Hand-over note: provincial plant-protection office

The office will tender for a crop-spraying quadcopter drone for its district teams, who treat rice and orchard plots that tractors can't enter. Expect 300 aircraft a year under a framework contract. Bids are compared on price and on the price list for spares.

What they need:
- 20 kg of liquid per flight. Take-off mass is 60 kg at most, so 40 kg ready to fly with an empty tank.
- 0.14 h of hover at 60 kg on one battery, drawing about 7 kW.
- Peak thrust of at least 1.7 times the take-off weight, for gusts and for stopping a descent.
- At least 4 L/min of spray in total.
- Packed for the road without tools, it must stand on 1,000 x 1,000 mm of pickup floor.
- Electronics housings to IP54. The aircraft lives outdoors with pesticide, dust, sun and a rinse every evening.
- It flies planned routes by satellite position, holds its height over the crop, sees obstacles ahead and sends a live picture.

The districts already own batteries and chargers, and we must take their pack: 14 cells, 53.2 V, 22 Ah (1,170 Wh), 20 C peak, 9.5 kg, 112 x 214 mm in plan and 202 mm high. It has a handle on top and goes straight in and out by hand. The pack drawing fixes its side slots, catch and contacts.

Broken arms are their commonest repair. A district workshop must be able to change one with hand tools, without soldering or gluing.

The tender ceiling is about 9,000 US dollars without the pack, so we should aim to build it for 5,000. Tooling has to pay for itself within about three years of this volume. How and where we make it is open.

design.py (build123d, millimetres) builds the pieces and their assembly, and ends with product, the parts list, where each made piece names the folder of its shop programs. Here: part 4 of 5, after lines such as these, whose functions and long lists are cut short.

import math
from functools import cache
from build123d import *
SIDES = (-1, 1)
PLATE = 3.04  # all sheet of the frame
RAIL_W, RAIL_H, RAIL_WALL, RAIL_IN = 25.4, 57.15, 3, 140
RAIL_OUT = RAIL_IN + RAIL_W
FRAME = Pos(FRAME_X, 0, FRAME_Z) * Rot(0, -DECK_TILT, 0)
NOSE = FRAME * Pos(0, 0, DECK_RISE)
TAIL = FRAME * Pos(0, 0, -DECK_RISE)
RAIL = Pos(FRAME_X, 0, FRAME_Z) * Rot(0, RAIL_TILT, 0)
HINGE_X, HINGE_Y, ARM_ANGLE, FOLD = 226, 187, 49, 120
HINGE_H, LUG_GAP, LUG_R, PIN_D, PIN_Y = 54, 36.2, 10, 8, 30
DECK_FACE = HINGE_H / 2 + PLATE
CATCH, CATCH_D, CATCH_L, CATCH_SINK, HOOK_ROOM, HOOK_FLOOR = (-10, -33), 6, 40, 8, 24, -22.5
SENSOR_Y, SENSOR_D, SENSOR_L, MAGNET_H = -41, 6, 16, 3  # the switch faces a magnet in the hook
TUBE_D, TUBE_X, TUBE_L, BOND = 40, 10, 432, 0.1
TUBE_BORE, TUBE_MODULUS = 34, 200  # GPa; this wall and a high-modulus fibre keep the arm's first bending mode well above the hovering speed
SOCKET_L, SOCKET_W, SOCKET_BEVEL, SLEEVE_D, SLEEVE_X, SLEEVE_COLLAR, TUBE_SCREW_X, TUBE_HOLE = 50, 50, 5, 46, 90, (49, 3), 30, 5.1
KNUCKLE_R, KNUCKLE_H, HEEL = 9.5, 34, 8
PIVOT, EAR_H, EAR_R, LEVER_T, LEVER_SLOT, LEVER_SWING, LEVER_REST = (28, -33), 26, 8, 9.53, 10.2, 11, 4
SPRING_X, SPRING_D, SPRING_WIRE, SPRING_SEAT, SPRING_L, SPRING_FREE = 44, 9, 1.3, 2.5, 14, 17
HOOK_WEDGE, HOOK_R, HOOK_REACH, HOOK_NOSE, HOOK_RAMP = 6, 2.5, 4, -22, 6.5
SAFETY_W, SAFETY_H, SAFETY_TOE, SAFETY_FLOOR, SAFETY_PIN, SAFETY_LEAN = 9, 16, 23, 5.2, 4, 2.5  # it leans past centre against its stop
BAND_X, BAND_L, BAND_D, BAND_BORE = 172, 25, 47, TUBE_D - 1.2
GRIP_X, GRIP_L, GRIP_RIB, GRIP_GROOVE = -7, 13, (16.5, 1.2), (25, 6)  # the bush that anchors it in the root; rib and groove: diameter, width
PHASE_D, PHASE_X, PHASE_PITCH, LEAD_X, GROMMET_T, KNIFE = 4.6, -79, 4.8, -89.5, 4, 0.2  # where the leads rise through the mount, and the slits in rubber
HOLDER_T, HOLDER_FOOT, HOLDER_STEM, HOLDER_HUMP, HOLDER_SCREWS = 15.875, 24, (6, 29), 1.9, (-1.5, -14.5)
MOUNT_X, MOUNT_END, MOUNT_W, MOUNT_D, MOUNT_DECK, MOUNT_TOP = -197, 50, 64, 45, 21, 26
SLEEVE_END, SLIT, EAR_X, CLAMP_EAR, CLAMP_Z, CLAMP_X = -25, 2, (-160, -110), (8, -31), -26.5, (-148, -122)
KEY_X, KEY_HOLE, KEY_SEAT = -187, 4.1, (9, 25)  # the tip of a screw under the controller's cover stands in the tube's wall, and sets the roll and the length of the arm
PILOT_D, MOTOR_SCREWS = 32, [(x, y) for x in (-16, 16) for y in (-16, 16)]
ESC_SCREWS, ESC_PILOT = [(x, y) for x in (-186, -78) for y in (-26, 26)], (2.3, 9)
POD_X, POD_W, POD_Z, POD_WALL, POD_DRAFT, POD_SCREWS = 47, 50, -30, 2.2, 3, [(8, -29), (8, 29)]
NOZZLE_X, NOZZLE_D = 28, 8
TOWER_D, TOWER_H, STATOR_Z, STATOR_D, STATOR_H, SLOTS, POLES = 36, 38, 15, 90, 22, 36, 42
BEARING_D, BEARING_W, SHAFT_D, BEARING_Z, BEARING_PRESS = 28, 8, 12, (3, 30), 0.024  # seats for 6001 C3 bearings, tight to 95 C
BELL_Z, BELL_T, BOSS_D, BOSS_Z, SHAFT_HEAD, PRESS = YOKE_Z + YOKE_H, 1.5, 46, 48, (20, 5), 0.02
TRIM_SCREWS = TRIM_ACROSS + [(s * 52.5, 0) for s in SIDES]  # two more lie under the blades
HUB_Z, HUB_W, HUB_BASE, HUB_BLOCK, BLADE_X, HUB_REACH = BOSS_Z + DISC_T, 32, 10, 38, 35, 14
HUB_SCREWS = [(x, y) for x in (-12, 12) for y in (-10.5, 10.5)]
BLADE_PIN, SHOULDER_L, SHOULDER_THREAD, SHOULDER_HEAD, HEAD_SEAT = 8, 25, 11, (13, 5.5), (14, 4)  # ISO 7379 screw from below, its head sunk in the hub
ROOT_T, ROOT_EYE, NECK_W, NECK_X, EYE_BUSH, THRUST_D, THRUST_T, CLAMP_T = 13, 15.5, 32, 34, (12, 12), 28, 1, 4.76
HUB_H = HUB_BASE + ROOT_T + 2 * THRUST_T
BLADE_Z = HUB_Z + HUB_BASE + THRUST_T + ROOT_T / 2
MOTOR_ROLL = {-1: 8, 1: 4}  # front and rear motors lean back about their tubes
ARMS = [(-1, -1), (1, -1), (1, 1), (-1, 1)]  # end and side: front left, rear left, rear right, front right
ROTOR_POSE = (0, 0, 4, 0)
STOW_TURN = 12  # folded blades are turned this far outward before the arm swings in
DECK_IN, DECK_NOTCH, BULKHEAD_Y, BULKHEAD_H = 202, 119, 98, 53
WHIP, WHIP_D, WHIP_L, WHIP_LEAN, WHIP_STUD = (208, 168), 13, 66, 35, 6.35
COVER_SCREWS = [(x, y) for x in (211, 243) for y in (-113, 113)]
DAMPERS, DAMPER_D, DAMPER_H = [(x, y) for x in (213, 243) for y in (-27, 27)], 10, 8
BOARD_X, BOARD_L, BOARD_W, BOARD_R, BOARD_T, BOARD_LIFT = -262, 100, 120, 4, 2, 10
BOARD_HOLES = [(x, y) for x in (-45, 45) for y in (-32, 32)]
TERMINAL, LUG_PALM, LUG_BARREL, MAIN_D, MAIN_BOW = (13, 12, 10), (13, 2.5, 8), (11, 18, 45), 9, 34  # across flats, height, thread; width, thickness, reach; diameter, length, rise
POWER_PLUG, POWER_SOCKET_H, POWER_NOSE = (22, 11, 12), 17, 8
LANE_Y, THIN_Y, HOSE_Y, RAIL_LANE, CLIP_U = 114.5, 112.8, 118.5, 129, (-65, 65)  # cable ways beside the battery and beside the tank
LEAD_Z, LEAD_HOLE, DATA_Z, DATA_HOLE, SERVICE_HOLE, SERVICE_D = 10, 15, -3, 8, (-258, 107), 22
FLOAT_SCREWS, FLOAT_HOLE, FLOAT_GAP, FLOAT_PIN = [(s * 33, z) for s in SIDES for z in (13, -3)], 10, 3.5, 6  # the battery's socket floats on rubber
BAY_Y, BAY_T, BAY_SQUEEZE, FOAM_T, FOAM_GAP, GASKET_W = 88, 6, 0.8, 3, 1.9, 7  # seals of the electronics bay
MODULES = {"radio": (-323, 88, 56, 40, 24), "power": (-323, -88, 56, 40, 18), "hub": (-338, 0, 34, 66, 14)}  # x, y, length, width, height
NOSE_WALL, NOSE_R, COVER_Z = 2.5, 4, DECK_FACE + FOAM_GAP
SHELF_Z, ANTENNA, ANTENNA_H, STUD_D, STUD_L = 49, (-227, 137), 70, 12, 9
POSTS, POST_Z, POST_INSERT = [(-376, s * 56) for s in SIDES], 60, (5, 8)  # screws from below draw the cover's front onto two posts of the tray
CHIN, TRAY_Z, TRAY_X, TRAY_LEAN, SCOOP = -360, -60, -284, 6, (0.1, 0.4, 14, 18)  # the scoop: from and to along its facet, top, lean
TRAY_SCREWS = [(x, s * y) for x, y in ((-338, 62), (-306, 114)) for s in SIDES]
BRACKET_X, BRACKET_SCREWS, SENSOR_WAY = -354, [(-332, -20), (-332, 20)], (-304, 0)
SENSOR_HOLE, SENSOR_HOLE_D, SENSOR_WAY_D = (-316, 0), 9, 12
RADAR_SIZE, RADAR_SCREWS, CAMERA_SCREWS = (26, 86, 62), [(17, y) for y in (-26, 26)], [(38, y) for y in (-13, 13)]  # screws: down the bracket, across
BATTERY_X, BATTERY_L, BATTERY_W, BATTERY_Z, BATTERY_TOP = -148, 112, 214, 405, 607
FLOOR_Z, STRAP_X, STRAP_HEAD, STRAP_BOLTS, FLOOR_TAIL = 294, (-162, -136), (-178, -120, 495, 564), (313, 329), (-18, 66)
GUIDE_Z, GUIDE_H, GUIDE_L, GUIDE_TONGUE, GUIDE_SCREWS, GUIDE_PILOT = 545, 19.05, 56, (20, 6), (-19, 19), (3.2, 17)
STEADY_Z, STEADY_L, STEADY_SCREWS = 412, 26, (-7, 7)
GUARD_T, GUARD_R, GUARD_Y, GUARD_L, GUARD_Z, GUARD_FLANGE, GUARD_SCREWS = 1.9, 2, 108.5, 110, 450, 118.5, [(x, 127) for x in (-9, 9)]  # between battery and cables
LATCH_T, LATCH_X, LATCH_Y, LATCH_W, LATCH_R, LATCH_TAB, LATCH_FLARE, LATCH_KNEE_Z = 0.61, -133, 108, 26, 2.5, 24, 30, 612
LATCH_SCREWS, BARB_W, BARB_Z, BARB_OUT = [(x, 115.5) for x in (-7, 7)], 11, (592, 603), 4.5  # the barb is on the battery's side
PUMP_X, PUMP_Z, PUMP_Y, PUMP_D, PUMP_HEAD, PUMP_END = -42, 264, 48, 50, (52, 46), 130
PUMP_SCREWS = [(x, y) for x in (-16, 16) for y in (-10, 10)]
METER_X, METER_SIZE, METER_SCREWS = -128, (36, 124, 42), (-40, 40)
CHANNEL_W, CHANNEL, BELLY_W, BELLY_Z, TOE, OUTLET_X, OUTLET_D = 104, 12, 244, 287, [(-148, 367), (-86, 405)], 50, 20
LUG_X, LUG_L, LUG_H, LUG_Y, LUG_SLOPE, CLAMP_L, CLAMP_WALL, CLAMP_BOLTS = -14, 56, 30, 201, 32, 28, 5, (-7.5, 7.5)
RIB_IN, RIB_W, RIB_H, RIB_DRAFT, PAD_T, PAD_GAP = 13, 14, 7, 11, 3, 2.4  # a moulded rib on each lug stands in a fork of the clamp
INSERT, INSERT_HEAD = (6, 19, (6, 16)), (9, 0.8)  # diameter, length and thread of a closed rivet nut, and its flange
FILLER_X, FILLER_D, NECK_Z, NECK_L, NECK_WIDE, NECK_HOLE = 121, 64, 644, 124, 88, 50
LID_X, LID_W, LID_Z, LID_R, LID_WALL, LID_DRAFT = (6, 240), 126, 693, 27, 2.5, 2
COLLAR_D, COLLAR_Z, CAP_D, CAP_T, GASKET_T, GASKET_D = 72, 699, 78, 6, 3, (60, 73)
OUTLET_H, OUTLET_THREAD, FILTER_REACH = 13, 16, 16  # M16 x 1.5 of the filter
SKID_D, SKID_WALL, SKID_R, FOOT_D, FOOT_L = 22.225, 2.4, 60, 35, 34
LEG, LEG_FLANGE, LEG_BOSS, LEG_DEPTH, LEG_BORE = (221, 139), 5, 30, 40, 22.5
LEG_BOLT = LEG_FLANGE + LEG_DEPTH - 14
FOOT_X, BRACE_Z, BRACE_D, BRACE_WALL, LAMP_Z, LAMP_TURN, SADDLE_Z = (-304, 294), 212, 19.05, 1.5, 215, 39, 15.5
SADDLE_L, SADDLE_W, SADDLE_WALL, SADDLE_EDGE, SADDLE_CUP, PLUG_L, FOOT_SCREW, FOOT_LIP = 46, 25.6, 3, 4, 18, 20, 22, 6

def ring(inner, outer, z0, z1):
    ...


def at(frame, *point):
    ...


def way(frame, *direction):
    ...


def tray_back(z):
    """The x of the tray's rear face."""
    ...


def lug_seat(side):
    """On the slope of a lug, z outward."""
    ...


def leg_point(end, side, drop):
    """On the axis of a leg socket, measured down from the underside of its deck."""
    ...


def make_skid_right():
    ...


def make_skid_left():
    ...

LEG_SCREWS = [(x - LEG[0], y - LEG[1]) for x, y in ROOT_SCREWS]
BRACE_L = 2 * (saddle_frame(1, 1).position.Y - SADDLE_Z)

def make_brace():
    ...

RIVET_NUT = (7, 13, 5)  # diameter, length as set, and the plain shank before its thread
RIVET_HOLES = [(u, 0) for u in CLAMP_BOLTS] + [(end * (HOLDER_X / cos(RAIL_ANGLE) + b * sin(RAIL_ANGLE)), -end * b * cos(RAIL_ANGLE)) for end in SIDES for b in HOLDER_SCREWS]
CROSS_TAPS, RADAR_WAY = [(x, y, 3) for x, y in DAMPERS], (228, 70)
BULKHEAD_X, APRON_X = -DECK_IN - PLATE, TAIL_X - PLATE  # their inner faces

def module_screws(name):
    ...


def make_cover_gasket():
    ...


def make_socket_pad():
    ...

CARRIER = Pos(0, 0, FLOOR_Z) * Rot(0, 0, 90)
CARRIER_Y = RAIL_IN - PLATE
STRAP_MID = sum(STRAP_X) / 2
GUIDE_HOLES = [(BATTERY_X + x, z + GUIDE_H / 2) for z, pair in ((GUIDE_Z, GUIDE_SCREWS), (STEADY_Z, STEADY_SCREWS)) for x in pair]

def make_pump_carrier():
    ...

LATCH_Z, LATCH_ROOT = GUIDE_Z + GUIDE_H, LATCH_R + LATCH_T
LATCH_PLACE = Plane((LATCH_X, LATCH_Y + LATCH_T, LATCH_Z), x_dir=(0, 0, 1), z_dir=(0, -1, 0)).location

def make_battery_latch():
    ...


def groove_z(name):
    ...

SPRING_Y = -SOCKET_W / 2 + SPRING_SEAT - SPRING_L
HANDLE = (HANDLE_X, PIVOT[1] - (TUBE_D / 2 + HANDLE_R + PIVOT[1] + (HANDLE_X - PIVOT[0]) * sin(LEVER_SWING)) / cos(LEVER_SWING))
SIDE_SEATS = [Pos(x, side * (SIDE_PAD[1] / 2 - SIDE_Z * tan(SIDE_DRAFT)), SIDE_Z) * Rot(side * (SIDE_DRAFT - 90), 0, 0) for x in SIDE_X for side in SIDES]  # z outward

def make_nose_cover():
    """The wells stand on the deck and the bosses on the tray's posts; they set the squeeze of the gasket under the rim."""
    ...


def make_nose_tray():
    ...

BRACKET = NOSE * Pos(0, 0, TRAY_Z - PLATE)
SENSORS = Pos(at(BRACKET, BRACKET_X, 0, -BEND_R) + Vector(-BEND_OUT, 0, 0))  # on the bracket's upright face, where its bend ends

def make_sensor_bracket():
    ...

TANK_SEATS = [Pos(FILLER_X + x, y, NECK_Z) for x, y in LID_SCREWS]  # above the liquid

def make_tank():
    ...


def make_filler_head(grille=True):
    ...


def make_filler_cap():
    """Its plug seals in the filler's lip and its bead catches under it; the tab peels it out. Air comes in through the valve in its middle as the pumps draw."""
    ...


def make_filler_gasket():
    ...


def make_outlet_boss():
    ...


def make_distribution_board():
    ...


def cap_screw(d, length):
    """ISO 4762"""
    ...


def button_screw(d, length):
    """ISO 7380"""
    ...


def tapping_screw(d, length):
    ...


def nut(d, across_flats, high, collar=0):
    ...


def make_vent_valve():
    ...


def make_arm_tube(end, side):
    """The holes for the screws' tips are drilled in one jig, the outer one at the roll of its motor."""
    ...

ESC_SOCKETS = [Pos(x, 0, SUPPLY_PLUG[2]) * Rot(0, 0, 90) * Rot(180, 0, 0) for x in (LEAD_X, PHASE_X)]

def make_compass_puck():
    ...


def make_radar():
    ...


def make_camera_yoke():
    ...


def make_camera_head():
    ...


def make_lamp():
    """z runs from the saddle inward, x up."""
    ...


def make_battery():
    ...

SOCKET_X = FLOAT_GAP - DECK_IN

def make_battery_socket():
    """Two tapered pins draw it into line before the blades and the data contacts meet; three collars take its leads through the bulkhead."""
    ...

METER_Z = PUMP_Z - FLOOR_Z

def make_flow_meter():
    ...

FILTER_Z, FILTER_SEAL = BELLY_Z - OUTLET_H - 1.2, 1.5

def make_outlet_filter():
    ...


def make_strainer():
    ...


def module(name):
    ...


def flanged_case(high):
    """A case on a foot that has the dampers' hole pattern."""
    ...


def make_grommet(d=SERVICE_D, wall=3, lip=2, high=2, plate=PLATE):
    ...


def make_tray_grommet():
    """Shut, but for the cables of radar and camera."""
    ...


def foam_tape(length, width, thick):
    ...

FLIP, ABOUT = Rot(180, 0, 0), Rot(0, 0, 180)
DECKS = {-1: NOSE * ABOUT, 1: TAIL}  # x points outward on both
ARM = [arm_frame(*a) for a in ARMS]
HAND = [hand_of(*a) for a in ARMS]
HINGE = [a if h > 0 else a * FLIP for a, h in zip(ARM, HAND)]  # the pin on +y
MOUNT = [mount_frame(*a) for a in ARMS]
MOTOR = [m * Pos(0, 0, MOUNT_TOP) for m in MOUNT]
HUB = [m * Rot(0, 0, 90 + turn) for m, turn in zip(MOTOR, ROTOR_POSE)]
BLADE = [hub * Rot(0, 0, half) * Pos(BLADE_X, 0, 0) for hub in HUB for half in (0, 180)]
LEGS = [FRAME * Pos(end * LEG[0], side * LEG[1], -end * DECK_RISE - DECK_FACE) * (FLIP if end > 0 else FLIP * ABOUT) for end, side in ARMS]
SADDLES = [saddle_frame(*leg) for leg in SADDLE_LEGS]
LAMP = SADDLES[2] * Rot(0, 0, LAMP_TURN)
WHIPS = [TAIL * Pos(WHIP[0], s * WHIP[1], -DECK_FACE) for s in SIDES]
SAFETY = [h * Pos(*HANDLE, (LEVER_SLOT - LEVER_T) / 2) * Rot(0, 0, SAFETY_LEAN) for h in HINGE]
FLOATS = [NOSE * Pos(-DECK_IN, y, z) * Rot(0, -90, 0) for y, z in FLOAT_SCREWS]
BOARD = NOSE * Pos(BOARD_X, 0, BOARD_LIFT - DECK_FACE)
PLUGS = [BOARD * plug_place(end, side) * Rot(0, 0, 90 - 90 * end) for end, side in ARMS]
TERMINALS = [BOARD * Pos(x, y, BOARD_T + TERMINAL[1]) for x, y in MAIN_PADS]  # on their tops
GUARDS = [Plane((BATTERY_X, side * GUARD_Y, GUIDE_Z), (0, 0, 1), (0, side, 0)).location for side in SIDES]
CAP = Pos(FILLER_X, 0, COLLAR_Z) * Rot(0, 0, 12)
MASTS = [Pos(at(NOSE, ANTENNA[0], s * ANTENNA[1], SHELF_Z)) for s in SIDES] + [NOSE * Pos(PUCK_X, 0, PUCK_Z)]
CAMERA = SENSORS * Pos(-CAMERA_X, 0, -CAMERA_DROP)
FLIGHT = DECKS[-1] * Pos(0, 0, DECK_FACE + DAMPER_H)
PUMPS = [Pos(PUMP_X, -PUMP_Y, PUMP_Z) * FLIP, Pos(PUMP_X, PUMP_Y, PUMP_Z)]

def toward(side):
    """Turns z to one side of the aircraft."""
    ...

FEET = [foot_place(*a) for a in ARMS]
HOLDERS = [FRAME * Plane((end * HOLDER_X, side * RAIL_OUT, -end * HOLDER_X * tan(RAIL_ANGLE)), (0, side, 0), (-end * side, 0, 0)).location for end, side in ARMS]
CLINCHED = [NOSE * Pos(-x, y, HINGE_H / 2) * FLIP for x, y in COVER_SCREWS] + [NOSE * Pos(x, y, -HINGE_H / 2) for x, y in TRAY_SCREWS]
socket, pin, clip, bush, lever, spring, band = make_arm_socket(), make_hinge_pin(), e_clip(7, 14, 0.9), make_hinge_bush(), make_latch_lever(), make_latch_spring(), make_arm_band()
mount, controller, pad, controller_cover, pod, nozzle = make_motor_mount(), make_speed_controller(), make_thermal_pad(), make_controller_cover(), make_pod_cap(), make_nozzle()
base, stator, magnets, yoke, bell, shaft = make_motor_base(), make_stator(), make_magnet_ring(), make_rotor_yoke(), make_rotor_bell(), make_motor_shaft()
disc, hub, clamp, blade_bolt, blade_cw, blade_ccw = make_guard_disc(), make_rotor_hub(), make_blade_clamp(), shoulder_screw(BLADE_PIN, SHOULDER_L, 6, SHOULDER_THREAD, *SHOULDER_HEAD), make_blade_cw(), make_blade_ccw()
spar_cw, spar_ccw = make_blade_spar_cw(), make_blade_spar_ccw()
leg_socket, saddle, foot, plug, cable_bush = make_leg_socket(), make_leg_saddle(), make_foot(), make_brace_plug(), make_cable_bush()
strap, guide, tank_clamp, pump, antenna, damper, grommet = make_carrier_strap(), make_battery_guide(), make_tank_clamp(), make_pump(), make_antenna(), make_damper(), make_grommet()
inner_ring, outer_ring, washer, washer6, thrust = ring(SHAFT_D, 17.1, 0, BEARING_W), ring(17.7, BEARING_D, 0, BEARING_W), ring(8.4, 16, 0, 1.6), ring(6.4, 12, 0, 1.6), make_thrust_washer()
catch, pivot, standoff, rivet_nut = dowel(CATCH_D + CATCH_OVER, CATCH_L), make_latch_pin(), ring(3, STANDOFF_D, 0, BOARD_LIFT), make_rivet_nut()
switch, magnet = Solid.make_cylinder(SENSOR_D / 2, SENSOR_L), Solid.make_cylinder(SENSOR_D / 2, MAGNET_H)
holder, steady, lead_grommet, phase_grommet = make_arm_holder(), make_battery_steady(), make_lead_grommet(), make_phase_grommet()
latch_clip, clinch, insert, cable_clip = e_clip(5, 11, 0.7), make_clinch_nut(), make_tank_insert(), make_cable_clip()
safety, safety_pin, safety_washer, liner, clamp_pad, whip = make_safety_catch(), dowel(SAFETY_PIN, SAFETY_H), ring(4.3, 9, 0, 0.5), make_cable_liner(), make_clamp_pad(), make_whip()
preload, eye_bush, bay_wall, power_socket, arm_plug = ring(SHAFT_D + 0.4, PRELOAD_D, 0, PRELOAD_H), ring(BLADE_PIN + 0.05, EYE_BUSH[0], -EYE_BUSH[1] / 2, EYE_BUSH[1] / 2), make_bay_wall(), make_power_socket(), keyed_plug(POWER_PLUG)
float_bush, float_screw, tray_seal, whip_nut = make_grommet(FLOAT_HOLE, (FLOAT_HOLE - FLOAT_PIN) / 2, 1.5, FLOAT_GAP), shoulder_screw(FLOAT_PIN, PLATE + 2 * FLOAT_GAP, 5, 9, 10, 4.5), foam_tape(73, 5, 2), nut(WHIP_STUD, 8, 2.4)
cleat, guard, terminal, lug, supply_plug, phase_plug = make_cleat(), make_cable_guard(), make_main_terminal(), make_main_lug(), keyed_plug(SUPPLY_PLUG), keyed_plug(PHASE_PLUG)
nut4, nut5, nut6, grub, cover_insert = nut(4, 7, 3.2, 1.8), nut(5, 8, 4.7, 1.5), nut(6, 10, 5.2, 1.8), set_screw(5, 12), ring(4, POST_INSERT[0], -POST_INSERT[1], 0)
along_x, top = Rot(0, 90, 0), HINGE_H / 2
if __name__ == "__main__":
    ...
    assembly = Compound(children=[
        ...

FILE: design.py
        *[h * Pos(*CATCH, -CATCH_L / 2) * catch for h in HINGE],  # Catch pin
        *[h * Pos(-HOOK_ROOM - SENSOR_L, SENSOR_Y, 0) * along_x * switch for h in HINGE],  # Lock switch
        *[place * Pos(0, 0, -HOLDER_T / 2) * holder for place in HOLDERS],  # Arm holder
        *[place * Pos(HOLDER_FOOT, y, 0) * along_x * button_screw(5, 40) for place in HOLDERS for y in HOLDER_SCREWS],  # Holder screw
        *[RAIL * Plane((u, side * RAIL_IN, 0), (side, 0, 0), (0, -side, 0)).location * cable_clip for side in SIDES for u in CLIP_U],  # Cable clip
        *[place * clinch for place in CLINCHED],  # Clinch nut

        *[place * leg_socket for place in LEGS],  # Leg socket
        *[place * Pos(x, y, LEG_FLANGE) * button_screw(5, 20) for place in LEGS for x, y in LEG_SCREWS],  # Leg screw, thread lock
        make_skid_left(),  # Skid left-1
        make_skid_right(),  # Skid right-1
        *[Pos(leg_point(end, side, LEG_BOLT)) * toward(side) * Pos(0, 0, LEG_BOSS / 2) * button_screw(5, 40) for end, side in ARMS],  # Leg bolt
        *[Pos(leg_point(end, side, LEG_BOLT)) * toward(-side) * Pos(0, 0, LEG_BOSS / 2) * nut5 for end, side in ARMS],  # Leg nut
        *[place * saddle for place in SADDLES],  # Leg saddle
        *[place * FLIP * Pos(0, 0, SKID_D / 2 + 0.65) * button_screw(5, 40) for place in SADDLES],  # Saddle screw, thread lock
        SADDLES[0] * Pos(0, 0, SADDLE_Z + BRACE_L / 2) * make_brace(),  # Brace-1
        *[place * Pos(0, 0, SADDLE_Z) * plug for place in SADDLES[:2]],  # Brace plug
        LAMP * make_lamp(),  # Lamp-1
        *[place * foot for place in FEET],  # Foot
        *[place * Pos(0, -FOOT_LIP, FOOT_SCREW) * toward(-1) * button_screw(4, 20) for place in FEET],  # Foot screw
        *[place * Pos(0, FOOT_LIP, FOOT_SCREW) * toward(1) * nut4 for place in FEET],  # Foot nut

        *[h * socket for h in HINGE],  # Arm socket
        *[h * turn * Pos(0, s * PIN_Y, KNUCKLE_H / 2) * bush for h in HINGE for turn, s in ((Pos(), 1), (FLIP, -1))],  # Hinge bush
        *[a * Pos(0, h * PIN_Y, top) * pin for a, h in zip(ARM, HAND)],  # Hinge pin
        *[a * Pos(0, h * PIN_Y, top + groove_z("hinge") + 0.1) * ABOUT * clip for a, h in zip(ARM, HAND)],  # Pin clip
        *[h * Pos(HOOK_NOSE + 0.2, SENSOR_Y, 0) * along_x * magnet for h in HINGE],  # Lock magnet
        *[h * Pos(0, 0, -LEVER_T / 2) * lever for h in HINGE],  # Latch lever
        *[a * Pos(PIVOT[0], h * PIVOT[1], EAR_H / 2) * pivot for a, h in zip(ARM, HAND)],  # Latch pin
        *[a * Pos(PIVOT[0], h * PIVOT[1], EAR_H / 2 + groove_z("latch") + 0.05) * Rot(0, 0, 90 * h) * latch_clip for a, h in zip(ARM, HAND)],  # Latch clip
        *[h * Pos(SPRING_X, SPRING_Y, 0) * toward(1) * spring for h in HINGE],  # Latch spring
        *[place * safety for place in SAFETY],  # Safety catch
        *[place * Pos(0, 0, -SAFETY_H / 2) * safety_pin for place in SAFETY],  # Safety pin
        *[h * Pos(*HANDLE, LEVER_T / 2 + 0.08) * safety_washer for h in HINGE],  # Safety washer
        ARM[0] * make_arm_tube(*ARMS[0]),  # Arm tube front left-1
        ARM[1] * make_arm_tube(*ARMS[1]),  # Arm tube rear left-1
        ARM[2] * make_arm_tube(*ARMS[2]),  # Arm tube rear right-1
        ARM[3] * make_arm_tube(*ARMS[3]),  # Arm tube front right-1
        *[a * along_x * liner for a in ARM],  # Cable liner
        *[a * Pos(GRIP_X, 0, 0) * along_x * cable_bush for a in ARM],  # Cable bush
        *[a * Rot(90 - 90 * end, 0, 0) * Pos(GRIP_X, 0, GRIP_GROOVE[0] / 2 + 12) * grub for a, (end, _) in zip(ARM, ARMS)],  # Bush screw, thread lock
        *[a * turn * Pos(TUBE_SCREW_X, 0, top) * cap_screw(5, 10) for a in ARM for turn in (Pos(), FLIP)],  # Tube screw, thread lock
        *[a * Pos(BAND_X, 0, 0) * along_x * band for a in ARM],  # Arm band
        *[m * mount for m in MOUNT],  # Motor mount
        *[m * Pos(x, -CLAMP_EAR[0], CLAMP_Z) * toward(-1) * cap_screw(4, 16) for m in MOUNT for x in CLAMP_X],  # Clamp screw, thread lock
        *[m * Pos(KEY_X, 0, KEY_SEAT[1]) * button_screw(4, 8) for m in MOUNT],  # Mount screw, thread lock
        *[m * Pos(0, 0, -GROMMET_T) * lead_grommet for m in MOTOR],  # Lead grommet
        *[m * Pos(0, 0, -GROMMET_T) * phase_grommet for m in MOTOR],  # Phase grommet
        *[m * controller for m in MOTOR],  # Speed controller
        *[m * ESC_SOCKETS[0] * supply_plug for m in MOTOR],  # Controller plug
        *[m * ESC_SOCKETS[1] * phase_plug for m in MOTOR],  # Phase plug
        *[m * pad for m in MOTOR],  # Thermal pad
        *[m * controller_cover for m in MOTOR],  # Controller cover
        *[m * Pos(x, y, MOUNT_DECK) * FLIP * tapping_screw(2.9, 13) for m in MOUNT for x, y in ESC_SCREWS],  # Controller screw
        *[m * seat * button_screw(3, 10) for m in MOTOR for seat in SIDE_SEATS],  # Side screw
        *[m * pod for m in MOUNT],  # Pod cap
        *[m * Pos(x, y, MOUNT_DECK - POD_WALL) * FLIP * cap_screw(3, 6) for m in MOUNT for x, y in POD_SCREWS],  # Pod screw
        *[m * Pos(NOZZLE_X, 0, POD_Z) * nozzle for m in MOUNT],  # Nozzle
        *[m * Pos(NOZZLE_X, 0, POD_Z + POD_WALL) * nut(NOZZLE_D, 13, 4) for m in MOUNT],  # Nozzle nut

        *[m * base for m in MOTOR],  # Motor base
        *[m * Pos(x, y, MOUNT_DECK) * FLIP * cap_screw(4, 12) for m in MOUNT for x, y in MOTOR_SCREWS],  # Motor screw, thread lock
        *[m * Pos(0, 0, z) * outer_ring for m in MOTOR for z in BEARING_Z],  # Bearing outer ring
        *[m * Pos(0, 0, z) * inner_ring for m in MOTOR for z in BEARING_Z],  # Bearing inner ring
        *[m * Pos(0, 0, TOWER_H) * preload for m in MOTOR],  # Bearing wave spring
        *[m * stator for m in MOTOR],  # Stator
        *[m * magnets for m in MOTOR],  # Magnet ring
        *[m * yoke for m in MOTOR],  # Rotor yoke
        *[h * bell for h in HUB],  # Rotor bell
        *[m * shaft for m in MOTOR],  # Motor shaft
        *[m * Pos(0, 0, BEARING_Z[0] - 1.6) * washer for m in MOTOR],  # Shaft washer
        *[m * Pos(0, 0, BEARING_Z[0] - 1.6) * FLIP * button_screw(8, 16) for m in MOTOR],  # Shaft screw, thread lock
        *[h * Pos(0, 0, BOSS_Z) * FLIP * disc for h in HUB],  # Guard disc
        *[h * Pos(x, y, HUB_Z) * button_screw(3, 4) for h in HUB for x, y in TRIM_SCREWS],  # Trim screw, thread lock
        *[h * Pos(0, 0, HUB_Z) * hub for h in HUB],  # Rotor hub
        *[h * Pos(0, 0, HUB_Z + HUB_H) * clamp for h in HUB],  # Blade clamp
        *[h * Pos(x, y, HUB_Z + HUB_H + CLAMP_T) * button_screw(4, 40) for h in HUB for x, y in HUB_SCREWS],  # Hub screw, thread lock
        *[b * Pos(0, 0, BLADE_Z) * blade_cw for b in BLADE[0:2] + BLADE[4:6]],  # Blade CW
        *[b * Pos(0, 0, BLADE_Z) * blade_ccw for b in BLADE[2:4] + BLADE[6:8]],  # Blade CCW
        *[b * Pos(0, 0, BLADE_Z) * spar_cw for b in BLADE[0:2] + BLADE[4:6]],  # Blade spar CW
        *[b * Pos(0, 0, BLADE_Z) * spar_ccw for b in BLADE[2:4] + BLADE[6:8]],  # Blade spar CCW
        *[b * Pos(0, 0, BLADE_Z) * eye_bush for b in BLADE],  # Blade bush
        *[b * Pos(0, 0, z) * thrust for b in BLADE for z in (HUB_Z + HUB_BASE, BLADE_Z + ROOT_T / 2)],  # Thrust washer
        *[b * Pos(0, 0, HUB_Z + HEAD_SEAT[1]) * FLIP * blade_bolt for b in BLADE],  # Blade bolt
        *[b * Pos(0, 0, HUB_Z + HUB_H + CLAMP_T) * washer6 for b in BLADE],  # Blade washer
        *[b * Pos(0, 0, HUB_Z + HUB_H + CLAMP_T + 1.6) * nut6 for b in BLADE],  # Blade nut

        *[BOARD * Pos(x, y, -BOARD_LIFT) * standoff for x, y in BOARD_HOLES],  # Standoff
        BOARD * make_distribution_board(),  # Distribution board-1
        *[BOARD * Pos(x, y, BOARD_T) * button_screw(3, 8) for x, y in BOARD_HOLES],  # Board screw
        *[place * Pos(0, 0, -TERMINAL[1]) * terminal for place in TERMINALS],  # Main terminal
        *[place * lug for place in TERMINALS],  # Main lug
        *[place * Pos(0, 0, LUG_PALM[1]) * washer6 for place in TERMINALS],  # Lug washer
        *[place * Pos(0, 0, LUG_PALM[1] + 1.6) * cap_screw(6, 12) for place in TERMINALS],  # Lug screw, thread lock
        *[place * power_socket for place in PLUGS],  # Power socket
        *[place * Pos(0, 0, POWER_SOCKET_H) * arm_plug for place in PLUGS],  # Arm plug
        *[NOSE * Pos(0, s * BAY_Y + BAY_T / 2, 0) * Rot(90, 0, 0) * bay_wall for s in SIDES],  # Bay wall
        NOSE * Pos(BULKHEAD_X + 4.5, 0, top) * FLIP * foam_tape(2 * BAY_Y - BAY_T, 9, 6),  # Bulkhead seal-1
        *[NOSE * Pos(tray_back(top), s * (BAY_Y + 39.5), top) * Rot(0, 90 + math.degrees(math.atan(TRAY_LEAN / (DECK_FACE - TRAY_Z))), 0) * tray_seal for s in SIDES],  # Tray seal
        NOSE * Pos(0, 0, DECK_FACE) * make_cover_gasket(),  # Cover gasket-1
        *[place * grommet for place in (*(NOSE * Pos(SERVICE_HOLE[0], s * SERVICE_HOLE[1], -DECK_FACE) for s in SIDES), TAIL * Pos(*RADAR_WAY, -DECK_FACE))],  # Grommet
        NOSE * Pos(*SENSOR_WAY, TRAY_Z) * make_tray_grommet(),  # Tray grommet-1
        *[place * whip for place in WHIPS],  # Whip antenna
        *[place * Pos(0, 0, PLATE) * whip_nut for place in WHIPS],  # Whip nut
        NOSE * Pos(*SENSOR_HOLE, -DECK_FACE) * make_grommet(SENSOR_HOLE_D, 0.9, 1, 1),  # Sensor grommet-1
        NOSE * Pos(0, 0, -top) * module("radio"),  # Radio-1
        NOSE * Pos(0, 0, -top) * module("power"),  # Power module-1
        NOSE * Pos(0, 0, -top) * module("hub"),  # Bus hub-1
        *[NOSE * Pos(x, y, 2 - top) * button_screw(3, 6) for name in MODULES for x, y in module_screws(name)],  # Module screw
        *[DECKS[-1] * Pos(x, y, DECK_FACE) * damper for x, y in DAMPERS],  # Damper
        FLIGHT * flanged_case(20),  # Flight controller-1
        *[FLIGHT * Pos(x, y, 2) * button_screw(3, 6) for x, y in DAMPERS],  # Flight controller screw
        TAIL * Pos(0, 0, -DECK_FACE) * FLIP * flanged_case(18),  # Height radar-1
        *[TAIL * Pos(x, y, -DECK_FACE - 2) * FLIP * button_screw(3, 6) for x, y in DAMPERS],  # Height radar screw
        make_battery_socket(),  # Battery socket-1
        NOSE * Plane((-DECK_IN, 0, 0), (0, 1, 0), (1, 0, 0)).location * make_socket_pad(),  # Socket pad-1
        *[place * float_bush for place in FLOATS],  # Socket grommet
        *[place * Pos(0, 0, PLATE + FLOAT_GAP) * float_screw for place in FLOATS],  # Socket screw
        NOSE * make_nose_cover(),  # Nose cover-1
        *[NOSE * Pos(-x, y, DECK_FACE + NOSE_WALL) * button_screw(4, 8) for x, y in COVER_SCREWS],  # Cover screw
        *[NOSE * Pos(x, y, POST_Z) * FLIP * cover_insert for x, y in POSTS],  # Cover insert
        *[NOSE * Pos(x, y, POST_Z - NOSE_WALL) * FLIP * button_screw(4, 10) for x, y in POSTS],  # Post screw
        *[place * antenna for place in MASTS[:2]],  # Antenna
        MASTS[2] * make_compass_puck(),  # Compass puck-1
        *[place * Pos(0, 0, -NOSE_WALL) * FLIP * nut(STUD_D, 18, 6) for place in MASTS],  # Antenna nut
        NOSE * make_nose_tray(),  # Nose tray-1
        *[NOSE * Pos(x, y, -DECK_FACE - NOSE_WALL) * FLIP * button_screw(4, 8) for x, y in TRAY_SCREWS],  # Tray screw
        BRACKET * make_sensor_bracket(),  # Sensor bracket-1
        *[BRACKET * Pos(x, y, 0) * FLIP * button_screw(4, 12) for x, y in BRACKET_SCREWS],  # Bracket screw
        *[BRACKET * Pos(x, y, PLATE + NOSE_WALL) * nut4 for x, y in BRACKET_SCREWS],  # Bracket nut
        SENSORS * make_radar(),  # Forward radar-1
        SENSORS * make_camera_yoke(),  # Camera yoke-1
        CAMERA * make_camera_head(),  # Camera head-1
        *[SENSORS * Pos(PLATE, y, -drop) * along_x * button_screw(3, 8) for drop, y in RADAR_SCREWS + CAMERA_SCREWS],  # Sensor screw

        CARRIER * make_pump_carrier(),  # Pump carrier-1
        *[Pos(0, y, 0) * Rot(90, 0, 0) * strap for y in (-CARRIER_Y, RAIL_IN)],  # Carrier strap
        *[Pos(STRAP_MID, side * RAIL_IN, z) * toward(side) * button_screw(5, 16) for side in SIDES for z in STRAP_BOLTS],  # Strap bolt
        *[Pos(STRAP_MID, side * (CARRIER_Y - PLATE), z) * toward(-side) * nut5 for side in SIDES for z in STRAP_BOLTS],  # Strap nut
        *[place * pump for place in PUMPS],  # Pump
        Pos(METER_X, 0, FLOOR_Z) * make_flow_meter(),  # Flow meter-1
        *[Pos(x, y, FLOOR_Z + PLATE) * button_screw(4, 12) for x, y in [(PUMP_X + x, s * PUMP_Y + y) for s in SIDES for x, y in PUMP_SCREWS] + [(METER_X, y) for y in METER_SCREWS]],  # Pump screw, thread lock
        make_tank(),  # Tank-1
        Pos(OUTLET_X, 0, BELLY_Z) * make_outlet_boss(),  # Outlet boss-1
        Pos(OUTLET_X, 0, FILTER_Z) * ring(OUTLET_THREAD + 0.2, 24, 0, FILTER_SEAL),  # Filter seal-1
        Pos(OUTLET_X, 0, FILTER_Z) * make_outlet_filter(),  # Outlet filter-1
        *[RAIL * Pos(u, side * RAIL_OUT, w) * toward(side) * rivet_nut for side in SIDES for u, w in RIVET_HOLES],  # Rivet nut
        *[RAIL * Pos(0, side * RAIL_OUT, 0) * Rot(0, 0, 90 - 90 * side) * tank_clamp for side in SIDES],  # Tank clamp
        *[RAIL * Pos(u, side * (RAIL_OUT + CLAMP_WALL), 0) * toward(side) * button_screw(5, 20) for side in SIDES for u in CLAMP_BOLTS],  # Tank screw, thread lock
        *[seat * insert for seat in TANK_SEATS],  # Tank insert
        *[lug_seat(side) * Rot(0, 0, 90 - 90 * side) * Pos(x, 0, PAD_GAP - PAD_T) * clamp_pad for side in SIDES for x in (0, -CLAMP_L / 2 - RIB_W / 2 - 1)],  # Clamp pad
        Pos(FILLER_X, 0, NECK_Z) * make_filler_gasket(),  # Filler gasket-1
        make_filler_head(),  # Filler head-1
        *[seat * Pos(0, 0, INSERT_HEAD[1] + LID_WALL) * button_screw(4, 16) for seat in TANK_SEATS],  # Filler screw
        Pos(FILLER_X, 0, NECK_Z) * make_strainer(),  # Strainer-1
        CAP * make_filler_cap(),  # Filler cap-1
        CAP * Pos(0, 0, 1) * make_vent_valve(),  # Vent valve-1
        *[Pos(BATTERY_X, side * CARRIER_Y, GUIDE_Z) * Rot(0, 0, -90 * side) * guide for side in SIDES],  # Battery guide
        *[Pos(BATTERY_X, side * CARRIER_Y, STEADY_Z) * Rot(0, 0, -90 * side) * steady for side in SIDES],  # Battery steady
        *[place * guard for place in GUARDS],  # Cable guard
        *[Pos(BATTERY_X + x, side * y, GUIDE_Z - GUARD_T) * FLIP * tapping_screw(4.2, 16) for side in SIDES for x, y in GUARD_SCREWS],  # Guard screw
        LATCH_PLACE * make_battery_latch(),  # Battery latch-1
        *[Pos(x, side * RAIL_IN, z) * toward(side) * tapping_screw(4.2, 16) for side in SIDES for x, z in GUIDE_HOLES],  # Guide screw
        *[Pos(LATCH_X + x, y, LATCH_Z + LATCH_T) * tapping_screw(4.2, 16) for x, y in LATCH_SCREWS],  # Latch screw
        make_battery(),  # Battery-1
    ])

    def made(folder, material, finish, **more):
        return {"folder": folder, "material": material, "finish": finish, **more}

    def bought(name, finish, grams, material="ABS", **more):
        return {"bought": name, "finish": finish, "material": material, "grams": grams, **more}

    def thread(d, pitch, start, end, male=False):
        return {"male": male, "d": d, "pitch": pitch, "from": list(start), "to": list(end)}

    def copies(name, count, group=0):
        return [f"{name}-{count * group + i + 1}" for i in range(count)]

    def put(names, direction, travel=40, **more):
        return {"put": [names] if isinstance(names, str) else names, "from": [round(v, 5) for v in direction], "travel": travel, **more}

    def aside(name, first, *steps):
        return {"group": name, "steps": [{"put": [first]}, *steps]}

    ALLOY, SHEET, NYLON, BLACK, MATT = "aluminium 6061-T6", "aluminium 5052-H32", "PA6-GF30", "black anodised", "#1a1a1c plastic"
    MOTOR_NAME = "frameless outrunner motor 9022, 36 slots 42 poles, 85 rpm/V, 53 V, 7 N m rated, 15 N m peak, sensorless"
    CAMERA_NAME = "camera on one-axis gimbal servo with potentiometer, 12 V 3 W"
    STANDARD = {  # machine screws that have no lock nut are bought with a nylon locking patch; thin nuts get thread lock
        "Plate screw, thread lock": "ISO7380 M5x12", "Rail bolt": "ISO7380 M5x35", "Rail nut": "ISO7040 M5", "Safety pin": "ISO2338 4x16", "Leg screw, thread lock": "ISO7380 M5x20", "Leg bolt": "ISO7380 M5x40",
        "Leg nut": "ISO7040 M5", "Saddle screw, thread lock": "ISO7380 M5x40", "Foot screw": "ISO7380 M4x20", "Foot nut": "ISO10511 M4", "Pin clip": "DIN6799 7", "Lock magnet": "MAGNET 6x3", "Latch clip": "DIN6799 5",
        "Tube screw, thread lock": "ISO4762 M5x10", "Bush screw, thread lock": "ISO4026 M5x12", "Clamp screw, thread lock": "ISO4762 M4x16", "Controller screw": "TAPPING 2.9x13", "Pod screw": "ISO4762 M3x6", "Nozzle nut": "ISO4035 M8x1",
        "Motor screw, thread lock": "ISO4762 M4x12", "Bearing outer ring": "BEARING 6001", "Bearing inner ring": "BEARING 6001", "Shaft washer": "ISO7089 M8", "Shaft screw, thread lock": "ISO7380 M8x16",
        "Hub screw, thread lock": "ISO7380 M4x40", "Blade washer": "ISO7089 M6", "Blade nut": "ISO7040 M6", "Safety washer": "DIN137 M4", "Standoff": "STANDOFF M3x10", "Board screw": "ISO7380 M3x8", "Module screw": "ISO7380 M3x6",
        "Flight controller screw": "ISO7380 M3x6", "Height radar screw": "ISO7380 M3x6", "Cover screw": "ISO7380 M4x8", "Antenna nut": "ISO4035 M12x1", "Tray screw": "ISO7380 M4x8",
        "Bracket screw": "ISO7380 M4x12", "Bracket nut": "ISO10511 M4", "Sensor screw": "ISO7380 M3x8", "Pump screw, thread lock": "ISO7380 M4x12", "Tank screw, thread lock": "ISO7380 M5x20",
        "Strap bolt": "ISO7380 M5x16", "Strap nut": "ISO7040 M5", "Filler screw": "ISO7380 M4x16", "Guide screw": "TAPPING 4.2x16", "Latch screw": "TAPPING 4.2x16",
        "Holder screw": "ISO7380 M5x40", "Clinch nut": "CLINCH M4", "Mount screw, thread lock": "ISO7380 M4x8", "Side screw": "ISO7380 M3x10", "Trim screw, thread lock": "ISO7380 M3x4",
        "Cleat screw, thread lock": "ISO7380 M5x12", "Lug washer": "ISO7089 M6", "Lug screw, thread lock": "ISO4762 M6x12", "Cover insert": "INSERT M4x8", "Post screw": "ISO7380 M4x10", "Guard screw": "TAPPING 4.2x16"}
    TUBES = [f"Arm tube {name}" for name in ("front left", "rear left", "rear right", "front right")]
    stud_thread = [thread(STUD_D, 1, (0, 0, 0), (0, 0, -STUD_L), True)]
    pieces = {
        "Side rail": made("side_rail", ALLOY, BLACK),
        "Hinge root left": made("hinge_root_left", ALLOY, BLACK),
        "Hinge root right": made("hinge_root_right", ALLOY, BLACK),
        "Cross plate": made("cross_plate", SHEET, BLACK),
        "Upper deck": made("upper_deck", SHEET, BLACK),
        "Avionics deck": made("avionics_deck", SHEET, BLACK),
        "Tail cover": made("tail_cover", SHEET, BLACK),
        "Cleat": made("cleat", ALLOY, BLACK),
        "Leg socket": made("leg_socket", ALLOY, BLACK),

        "Skid left": made("skid_left", ALLOY, "#101113 paint"),
        "Skid right": made("skid_right", ALLOY, "#101113 paint"),
        "Leg saddle": made("leg_saddle", NYLON, MATT),
        "Brace": made("brace", ALLOY, "#101113 paint"),
        "Brace plug": made("brace_plug", ALLOY, "aluminium"),
        "Foot": made("foot", "rubber EPDM", "black rubber"),
        "Arm socket": made("arm_socket", ALLOY, BLACK),
        "Hinge pin": made("hinge_pin", "stainless steel 420", "stainless steel"),
        "Latch pin": made("latch_pin", "stainless steel 303", "stainless steel"),
        "Arm holder": made("arm_holder", "acetal (POM)", MATT),
        "Latch lever": made("latch_lever", "stainless steel 420", "blackened steel"),
        "Safety catch": made("safety_catch", ALLOY, BLACK),
        "Latch spring": made("latch_spring", "stainless steel 304", "stainless steel"),
        "Arm band": made("arm_band", "rubber EPDM", "black rubber"),
        "Cable bush": made("cable_bush", "acetal (POM)", MATT),
        "Cable liner": made("cable_liner", "acetal (POM)", MATT),
        "Motor mount": made("motor_mount", "aluminium 6063-T6", BLACK),
        "Lead grommet": made("lead_grommet", "rubber EPDM", "black rubber"),
        "Phase grommet": made("phase_grommet", "rubber EPDM", "black rubber"),
        "Controller cover": made("controller_cover", "aluminium A380", "#1d1e20 paint"),
        "Pod cap": made("pod_cap", NYLON, MATT),
        "Motor base": made("motor_base", ALLOY, BLACK),
        "Rotor yoke": made("rotor_yoke", "mild steel S235", "#1d1e20 paint"),
        "Rotor bell": made("rotor_bell", ALLOY, BLACK),
        "Motor shaft": made("motor_shaft", "stainless steel 303", "stainless steel"),
        "Guard disc": made("guard_disc", SHEET, BLACK),
        "Rotor hub": made("rotor_hub", ALLOY, BLACK),
        "Blade clamp": made("blade_clamp", ALLOY, BLACK),
        "Thrust washer": made("thrust_washer", "PTFE", MATT),
        "Blade CW": made("blade_cw", NYLON, "#47484c plastic"),
        "Blade CCW": made("blade_ccw", NYLON, "#47484c plastic"),
        "Blade spar CW": made("blade_spar_cw", NYLON, "#47484c plastic"),
        "Blade spar CCW": made("blade_spar_ccw", NYLON, "#47484c plastic"),
        "Distribution board": made("distribution_board", "FR4", "black plastic"),
        "Nose cover": made("nose_cover", "ASA", "#55565c plastic"),
        "Nose tray": made("nose_tray", "ASA", "#4a4b50 plastic"),
        "Cover gasket": made("cover_gasket", "foam", "black rubber"),
        "Bay wall": made("bay_wall", "rubber EPDM", "black rubber"),
        "Socket pad": made("socket_pad", "foam", "black rubber"),
        "Sensor bracket": made("sensor_bracket", SHEET, BLACK),
        "Pump carrier": made("pump_carrier", SHEET, BLACK),
        "Carrier strap": made("carrier_strap", SHEET, BLACK),
        "Tank": made("tank", "HDPE", "#5e5f66 plastic"),
        "Outlet boss": made("outlet_boss", "HDPE", "#5e5f66 plastic"),
        "Tank clamp": made("tank_clamp", ALLOY, BLACK),
        "Clamp pad": made("clamp_pad", "rubber EPDM", "black rubber"),
        "Filler gasket": made("filler_gasket", "rubber EPDM", "black rubber"),
        "Filler head": made("filler_head", "PP", MATT),
        "Filler cap": made("filler_cap", "TPE", "#e8383c plastic"),
        "Battery guide": made("battery_guide", "acetal (POM)", MATT),
        "Battery steady": made("battery_steady", "acetal (POM)", MATT),
        "Cable guard": made("cable_guard", SHEET, BLACK),
        "Battery latch": made("battery_latch", "stainless spring steel 301", "blackened steel", flexible=True),
        **{name: {"bought": size, **({"finish": "stainless steel"} if size.startswith(("ISO", "DIN", "TAPPING")) else {})} for name, size in STANDARD.items()},
        **{tube: bought(f"roll-wrapped carbon fibre tube {TUBE_D} x {TUBE_BORE}, axial modulus {TUBE_MODULUS} GPa or more, cut to {TUBE_L}, drilled for a roll of {side * MOTOR_ROLL[end]:+} degrees", "#1c1d20 plastic", 235, "carbon fibre")
           for tube, (end, side) in zip(TUBES, ARMS)},
        "Catch pin": bought("ISO 8734 dowel pin 6 x 40, hardened stainless C1", "stainless steel", 9, "stainless steel 420"),
        "Blade bush": bought("sintered bronze bush 8 x 12 x 12", "bronze", 5, "sintered bronze"),
        "Bearing wave spring": bought("crest-to-crest wave spring washer 12.4 x 17, free 3.5, solid 0.8, 80 N at 1.5, stainless", "stainless steel", 0.6, "stainless spring steel 301"),
        "Power socket": bought("keyed two-pole board socket, 5 mm contacts, 60 V 60 A, 120 A peak", "#d9a21b plastic", 9, "PA6-GF30 V0"),
        "Arm plug": bought("keyed two-pole angle plug, 5 mm contacts, 60 V 60 A, 120 A peak", "#d9a21b plastic", 9, "PA6-GF30 V0"),
        "Controller plug": bought("keyed plug with two 5 mm contacts and four for CAN, 60 V 60 A, 120 A peak", "#d9a21b plastic", 8, "PA6-GF30 V0"),
        "Phase plug": bought("keyed three-pole plug, 4 mm contacts, 60 V 60 A, 120 A peak", "#d9a21b plastic", 6, "PA6-GF30 V0"),
        "Main terminal": bought("solder-in power terminal M6, 13 across flats x 12, tinned copper, 250 A, 500 A peak", "tin", 14, "copper", threads=[thread(6, 1, (0, 0, TERMINAL[1]), (0, 0, TERMINAL[1] - TERMINAL[2]))]),
        "Main lug": bought("tubular crimp lug 25 mm2, M6, 45 degrees, narrow palm, tinned copper, barrel sleeved", "tin", 11, "copper"),
        "Vent valve": bought("duckbill valve 6 x 12, opens inward at 10 mbar", "black rubber", 0.3, "rubber FKM"),
        "Whip antenna": bought("whip antenna 2.4 and 5.8 GHz with knuckle, 1/4-36 bulkhead stud", MATT, 16, threads=[thread(WHIP_STUD, 0.706, (0, 0, 0), (0, 0, 9), True)]),
        "Whip nut": bought("nut 1/4-36, 8 across flats, stainless", "stainless steel", 0.5, "stainless steel 304", threads=[thread(WHIP_STUD, 0.706, (0, 0, 0), (0, 0, 2.4))]),
        "Bulkhead seal": bought("self-adhesive EPDM foam tape 9 x 6, cut to 170", "black rubber", 1.5, "foam"),
        "Tray seal": bought("self-adhesive EPDM foam tape 5 x 2, cut to 73", "black rubber", 0.2, "foam"),
        "Tray grommet": bought("sealing grommet for a 12 mm hole and two 3 mm cables", "black rubber", 1, "rubber EPDM"),
        "Socket grommet": bought("isolating rubber grommet for a 10 mm hole, 6 mm bore", "black rubber", 1, "rubber EPDM"),
        "Socket screw": bought("shoulder screw 6 x 10, M5, stainless", "stainless steel", 6, "stainless steel 304", threads=[thread(5, 0.8, (0, 0, -PLATE - 2 * FLOAT_GAP), (0, 0, -PLATE - 2 * FLOAT_GAP - 9), True)]),
        "Hinge bush": bought("flanged PTFE-lined bronze-backed bush 8 x 10 x 9.5, flange 15 x 1", "bronze", 3, "phosphor bronze"),
        "Lock switch": bought("sealed Hall switch 6 x 16, 5 V, on at 40 mT, off at 30", MATT, 3),
        "Stator": bought(MOTOR_NAME, "copper", 610, "electrical steel M270-35A"),
        "Magnet ring": bought(MOTOR_NAME, "nickel", 115, "steel"),
        "Speed controller": bought("potted sensorless FOC speed controller, 14S 53 V, 80 A, 120 A peak, CAN, keyed sockets for supply and phases", "#1f5130 plastic", 190, threads=[thread(3, 0.5, at(seat, 0, 0, -3.5), at(seat, 0, 0, -12)) for seat in SIDE_SEATS]),
        "Thermal pad": bought("thermal pad 46 x 34 x 1.5", "#7f93b0 plastic", 5, "silicone"),
        "Nozzle": bought("hollow cone spray nozzle with anti-drip valve, M8 x 1, 1.2 L/min", MATT, 4, "acetal (POM)", threads=[thread(NOZZLE_D, 1, (0, 0, 0), (0, 0, 7.5), True)]),
        "Blade bolt": bought("ISO 7379 shoulder screw 8 x 25, M6, class 12.9, zinc flake", "zinc steel", 17, "alloy steel 42CrMo4", threads=[thread(6, 1, (0, 0, -SHOULDER_L), (0, 0, -SHOULDER_L - SHOULDER_THREAD), True)]),
        "Rivet nut": bought("flush rivet nut M5, stainless", "stainless steel", 2, "stainless steel 304", threads=[thread(5, 0.8, (0, 0, -RIVET_NUT[2]), (0, 0, -RIVET_NUT[1]))]),
        "Tank insert": bought("closed-end sealing rivet nut M4 for plastics, flange 9 x 0.8, stainless", "stainless steel", 2, "stainless steel 316", threads=[thread(4, 0.7, *((0, 0, -z) for z in INSERT[2]))]),
        "Cable clip": bought("self-adhesive cable clip for a 48 mm bundle", MATT, 3, "PA6"),
        "Grommet": bought("rubber grommet for a 22 mm hole", "black rubber", 2, "rubber EPDM"),
        "Sensor grommet": bought("rubber grommet for a 9 mm hole", "black rubber", 0.3, "rubber EPDM"),
        "Damper": bought("vibration damper 10 x 8, M3 male and female", "black rubber", 2, "steel", threads=[thread(3, 0.5, (0, 0, 0), (0, 0, -5), True), thread(3, 0.5, (0, 0, DAMPER_H), (0, 0, DAMPER_H - 5.5))]),
        "Flight controller": bought("flight controller with IMU, barometer, RTK receiver and adjustable limit on pack current, 5 V 4 W", "#3b3e44 plastic", 90),
        "Radio": bought("fan-cooled radio link 2.4 and 5.8 GHz, 12 V 8 W", MATT, 95),
        "Power module": bought("power module, 53 V in, 12 V 5 A and 5 V 3 A out", MATT, 80),
        "Bus hub": bought("CAN bus hub with 20 sealed sockets, lamp driver and pump outputs, 12 V", MATT, 55),
        "Height radar": bought("height radar 24 GHz, 12 V 2 W", MATT, 80),
        "Antenna": bought("RTK helical antenna in a radome post, M12 x 1 stud with O-ring, 2.5 mm coax pigtail", "#232427 plastic", 60, threads=stud_thread),
        "Compass puck": bought("GNSS and compass puck 80 mm, 5 V, M12 x 1 stud with O-ring", "#2b2c2f plastic", 85, threads=stud_thread),
        "Forward radar": bought("obstacle radar 77 GHz, 12 V 3 W", MATT, 140, threads=[thread(3, 0.5, (0, y, -drop), (-8, y, -drop)) for drop, y in RADAR_SCREWS]),
        "Camera yoke": bought(CAMERA_NAME, MATT, 70, threads=[thread(3, 0.5, (0, y, -drop), (-8, y, -drop)) for drop, y in CAMERA_SCREWS]),
        "Camera head": bought(CAMERA_NAME, MATT, 60),
        "Lamp": bought("twin LED flood lamp, 12 V 10 W", MATT, 130, "aluminium A380", threads=[thread(5, 0.8, (0, 0, SADDLE_Z), (0, 0, SADDLE_Z + 18))]),
        "Battery": bought("smart lithium battery 14S, 53.2 V 22 Ah, 1170 Wh, 20 C peak, with protection board, thermistor, fuse, power switch and CAN contacts", "#252628 plastic", 9500),
        "Battery socket": bought("anti-spark blade socket with guide pins and four data contacts, 60 V 300 A, 500 A peak", "#d9a21b plastic", 120, "PA6-GF30 V0", threads=[thread(5, 0.8, at(NOSE, SOCKET_X, y, z), at(NOSE, SOCKET_X + 12, y, z)) for y, z in FLOAT_SCREWS]),
        "Pump": bought("brushless diaphragm pump with driver, 53 V 60 W, 5 L/min, push-in ports", MATT, 520, "PP", threads=[thread(4, 0.7, (x, y, s * -METER_Z), (x, y, s * (-METER_Z - 12))) for x, y in PUMP_SCREWS for s in SIDES]),
        "Flow meter": bought("two-channel electromagnetic flow meter, 12 V, push-in ports", MATT, 260, "PP", threads=[thread(4, 0.7, (0, y, 0), (0, y, -12)) for y in METER_SCREWS]),
        "Outlet filter": bought("outlet filter, 50 mesh, with empty-tank sensor, M16 x 1.5, swivelling push-in ports", "#d8d8d4 plastic", 35, "PP", threads=[thread(OUTLET_THREAD, 1.5, (0, 0, 0), (0, 0, FILTER_REACH), True)]),
        "Filter seal": bought("flat rubber washer 16 x 24 x 1.5", "black rubber", 1, "rubber FKM"),
        "Strainer": bought("filler strainer basket 49 x 70", "#d8d8d4 plastic", 15, "PP")}

    UP, DOWN, NORMAL = Vector(0, 0, 1), Vector(0, 0, -1), way(FRAME, 0, 0, 1)
    ROOTS = ["Hinge root left-1", "Hinge root left-2", "Hinge root right-1", "Hinge root right-2"]
    SKIDS = {-1: "Skid left-1", 1: "Skid right-1"}
    STOW = [turn * hand - STOW_TURN for turn, hand in zip(ROTOR_POSE, HAND)]
    SAFETY_SWING = -180 - 2 * SAFETY_LEAN
    bodies = {"frame": [], "camera": ["Camera head-1"], "battery": ["Battery-1"], "cap": ["Filler cap-1", "Vent valve-1"]}
    joins, joints, stops, springs, drives, arm_order, propeller_order = [], [], [], [], [], [], []
    for k, ((end, side), hand, root) in enumerate(zip(ARMS, HAND, ROOTS)):
        n = k + 1

        def own(*names):
            return [f"{name}-{n}" for name in names]

        out, across_arm, axis, rise, beside = way(HINGE[k], 1, 0, 0), way(HINGE[k], 0, 1, 0), way(HINGE[k], 0, 0, 1), way(MOUNT[k], 0, 0, 1), way(MOUNT[k], 0, 1, 0)
        blades, spars = (copies(f"{name} {'CW' if hand > 0 else 'CCW'}", 2, k // 2) for name in ("Blade", "Blade spar"))
        bushes, outers, inners, tube_screws, nut_washers, blade_nuts = (copies(name, 2, k) for name in ("Hinge bush", "Bearing outer ring", "Bearing inner ring", "Tube screw, thread lock", "Blade washer", "Blade nut"))
        clamp_screws, controller_screws, pod_screws = copies("Clamp screw, thread lock", 2, k), copies("Controller screw", 4, k), copies("Pod screw", 2, k)
        motor_screws, hub_screws, blade_bolts, washers = copies("Motor screw, thread lock", 4, k), copies("Hub screw, thread lock", 4, k), copies("Blade bolt", 2, k), copies("Thrust washer", 4, k)
        tube, side_screws, trim_screws, eye_bushes = f"{TUBES[k]}-1", copies("Side screw", 4, k), copies("Trim screw, thread lock", len(TRIM_SCREWS), k), copies("Blade bush", 2, k)
        bodies[f"arm {n}"] = own("Arm socket", "Latch pin", "Latch clip", "Cable liner", "Arm band", "Motor mount", "Mount screw, thread lock", "Lead grommet", "Phase grommet", "Speed controller", "Controller plug", "Phase plug", "Thermal pad",
                                 "Controller cover", "Pod cap", "Nozzle", "Nozzle nut", "Motor base", "Stator") + [tube] + tube_screws + bushes + outers + clamp_screws + controller_screws + side_screws + pod_screws + motor_screws
        bodies[f"latch {n}"] = own("Latch lever", "Lock magnet")
        bodies[f"safety {n}"] = own("Safety catch", "Safety pin", "Safety washer")
        bodies[f"rotor {n}"] = own("Magnet ring", "Rotor yoke", "Rotor bell", "Motor shaft", "Bearing wave spring", "Shaft washer", "Shaft screw, thread lock", "Guard disc", "Rotor hub", "Blade clamp") + trim_screws + inners + washers + hub_screws + blade_bolts + nut_washers + blade_nuts
        # Dowels and bushes are sold oversize. The outer rings are pressed in with retaining compound. The lower inner ring is a push fit on the shaft and
        # carries the lift; the upper one slides under its wave spring, while the shaft's screw seats on the shaft's end.
        # The thermal pad is self-adhesive, and the band is stretched on, simplified. Each blade's nut is tightened until the blade has no play and folds with 1 N m.
        # Blades are paired to 0.1 g, and each rotor is balanced to G 2.5 with its trim screws.
        joins += [[f"Catch pin-{n}", root, "press"], [f"Lock switch-{n}", root, "glue"], *([b, f"Arm socket-{n}", "press"] for b in bushes), *([o, f"Motor base-{n}", "press"] for o in outers), [inners[0], f"Motor shaft-{n}", "press"],
                  [f"Foot-{n}", SKIDS[side], "clamp"], [root, f"Side rail-{1 + (side > 0)}", "glue"], *([b, spar, "press"] for b, spar in zip(eye_bushes, spars)), *([blade, spar, "overmould"] for blade, spar in zip(blades, spars)),
                  *([f"{name}-{n}", tube, how] for name, how in (("Arm socket", "glue"), ("Arm band", "press"), ("Motor mount", "clamp"))), [f"Power socket-{n}", "Distribution board-1", "solder"],
                  *([*own(a, b), how] for a, b, how in (("Lock magnet", "Latch lever", "glue"), ("Safety pin", "Safety catch", "press"), ("Cable liner", "Arm socket", "press"), ("Arm plug", "Power socket", "press"),
                                                        ("Controller plug", "Speed controller", "press"), ("Phase plug", "Speed controller", "press"),
                                                        ("Lead grommet", "Motor mount", "press"), ("Phase grommet", "Motor mount", "press"), ("Thermal pad", "Speed controller", "glue"), ("Stator", "Motor base", "glue"), ("Magnet ring", "Rotor yoke", "glue"), ("Rotor yoke", "Rotor bell", "glue"), ("Motor shaft", "Rotor bell", "press")))]
        stowed = {f"rotor {n}": STOW[k], f"blade {n}a": 90, f"blade {n}b": -90, f"safety {n}": SAFETY_SWING, f"latch {n}": LEVER_SWING}
        # The latch holds an open arm; a folded one is held behind the hump of its arm holder
        joints += [{"name": f"fold {n}", "type": "hinge", "on": "frame", "moves": f"arm {n}", "at": at(HINGE[k], 0, PIN_Y, 0), "axis": axis, "range": [0, FOLD], "after": stowed, "holds_by": own("Latch lever", "Catch pin")},
                   {"name": f"latch {n}", "type": "hinge", "on": f"arm {n}", "moves": f"latch {n}", "at": at(HINGE[k], *PIVOT, 0), "axis": axis, "range": [0, LEVER_SWING], "after": {f"safety {n}": SAFETY_SWING}},
                   {"name": f"safety {n}", "type": "hinge", "on": f"latch {n}", "moves": f"safety {n}", "at": at(HINGE[k], *HANDLE, 0), "axis": axis, "range": [SAFETY_SWING, 0], "holds_by": own("Safety washer", "Latch lever")},
                   {"name": f"rotor {n}", "type": "hinge", "on": f"arm {n}", "moves": f"rotor {n}", "at": at(MOTOR[k], 0, 0, BOSS_Z), "axis": rise * -hand}]
        stops += [{"joint": f"fold {n}", "at": angle, "between": [f"Arm socket-{n}", root]} for angle in (0, FOLD)]
        stops += [{"joint": f"latch {n}", "at": 0, "between": own("Latch lever", "Catch pin")}, {"joint": f"latch {n}", "at": LEVER_SWING, "between": [f"Latch lever-{n}", tube]}]
        stops += [{"joint": f"safety {n}", "at": angle, "between": own("Safety catch", "Latch lever")} for angle in (SAFETY_SWING, 0)]
        for i, (letter, blade) in enumerate(zip("ab", blades)):
            bodies[f"blade {n}{letter}"] = [blade, spars[i], eye_bushes[i]]
            joints.append({"name": f"blade {n}{letter}", "type": "hinge", "on": f"rotor {n}", "moves": f"blade {n}{letter}", "at": at(BLADE[2 * k + i], 0, 0, BLADE_Z), "axis": rise, "range": [-90, 90], "holds_by": [washers[2 * i + 1], blade]})
            stops += [{"joint": f"blade {n}{letter}", "at": angle, "between": [blade, f"Rotor hub-{n}"]} for angle in (-90, 90)]
        springs.append({"copy": f"Latch spring-{n}", "from": [f"latch {n}", at(HINGE[k], SPRING_X, SPRING_Y, 0)], "to": [f"arm {n}", at(HINGE[k], SPRING_X, SPRING_Y + SPRING_L, 0)]})
        drives.append({"joint": f"rotor {n}", "by": own("Stator", "Magnet ring"), "rated": 7, "peak": 13.5, "speed": 3200 * 6})  # the controller's 120 A set the peak
        arm_order += [
            aside(f"bell {n}", f"Rotor bell-{n}", put(own("Motor shaft"), rise, 60), put(own("Rotor yoke"), -rise), put(own("Magnet ring"), -rise)),
            aside(f"motor {n}", f"Motor base-{n}", put([outers[0], inners[0]], -rise), put([outers[1], inners[1]], rise), put(own("Stator"), rise), put(own("Bearing wave spring"), rise), put(f"@bell {n}", rise, 60),
                  put(own("Shaft washer"), -rise), put(own("Shaft screw, thread lock"), -rise)),
            aside(f"pod {n}", f"Pod cap-{n}", put(own("Nozzle"), -rise), put(own("Nozzle nut"), rise, 60)),
            aside(f"lever {n}", f"Latch lever-{n}", put(own("Lock magnet"), -out), put(own("Safety washer"), axis), put(own("Safety catch"), across_arm), put(own("Safety pin"), axis)),
            aside(f"controller {n}", f"Speed controller-{n}", put(own("Controller plug", "Phase plug"), -rise, 20)),
            aside(f"arm {n}", f"Arm socket-{n}", put(bushes[0], axis), put(bushes[1], -axis), put(own("Cable liner"), -out), put(tube, out, 100), put(tube_screws[0], NORMAL), put(tube_screws[1], -NORMAL),
                  put(own("Arm band"), out, 290), put(own("Motor mount"), out, 120), put(own("Mount screw, thread lock"), rise), put(clamp_screws, -beside),
                  put(own("Lead grommet", "Phase grommet"), rise), put(f"@controller {n}", rise), put(own("Thermal pad"), rise), put(own("Controller cover"), rise),
                  put(controller_screws, -rise), *(put(side_screws[i::2], way(MOTOR[k] * SIDE_SEATS[i], 0, 0, 1), 20) for i in range(2)), put(f"@motor {n}", rise), put(motor_screws, -rise), put(f"@pod {n}", -rise, 70), put(pod_screws, -rise)),
            put(own("Cable bush"), out, 20), put(own("Bush screw, thread lock"), NORMAL * end, 20), put(f"@arm {n}", out), put(own("Hinge pin"), NORMAL, 70), put(own("Pin clip"), out, 20), put(own("Latch spring"), -across_arm), put(f"@lever {n}", -across_arm), put(own("Latch pin"), NORMAL),
            put(own("Latch clip"), -across_arm, 20), put(own("Arm plug"), NORMAL)]
        propeller_order += [*(aside(blade, spar, put(blade, rise), put(b, rise, 20)) for b, blade, spar in zip(eye_bushes, blades, spars)),
                            aside(f"propeller {n}", f"Rotor hub-{n}", put(blade_bolts, -rise, 50), put(washers[::2], rise), *(put(f"@{blade}", rise) for blade in blades), put(washers[1::2], rise),
                                  put(own("Blade clamp"), rise), put(nut_washers, rise), put(blade_nuts, rise)),
                            put(own("Guard disc"), rise), put(trim_screws, rise), put(f"@propeller {n}", rise), put(hub_screws, rise, 50)]

    joints += [{"name": "camera tilt", "type": "hinge", "on": "frame", "moves": "camera", "at": CAMERA.position, "axis": [0, -1, 0], "range": [-15, 90]},
               {"name": "battery", "type": "slide", "on": "frame", "moves": "battery", "at": [BATTERY_X, 0, GUIDE_Z], "axis": UP, "range": [0, 220], "comes_out": True, "holds_by": "hand", "after": {"battery latch": 7}},  # seated, the latch holds it
               {"name": "cap", "type": "slide", "on": "frame", "moves": "cap", "at": [FILLER_X, 0, COLLAR_Z], "axis": UP, "range": [0, 30], "comes_out": True, "holds_by": ["Filler cap-1", "Filler head-1"]}]
    stops += [{"joint": "battery", "at": 0, "between": ["Battery-1", "Battery guide-1"]}, {"joint": "cap", "at": 0, "between": ["Filler cap-1", "Filler head-1"]}]
    drives.append({"joint": "camera tilt", "by": ["Camera yoke-1", "Camera head-1"], "rated": 0.1, "peak": 0.2, "speed": 120})
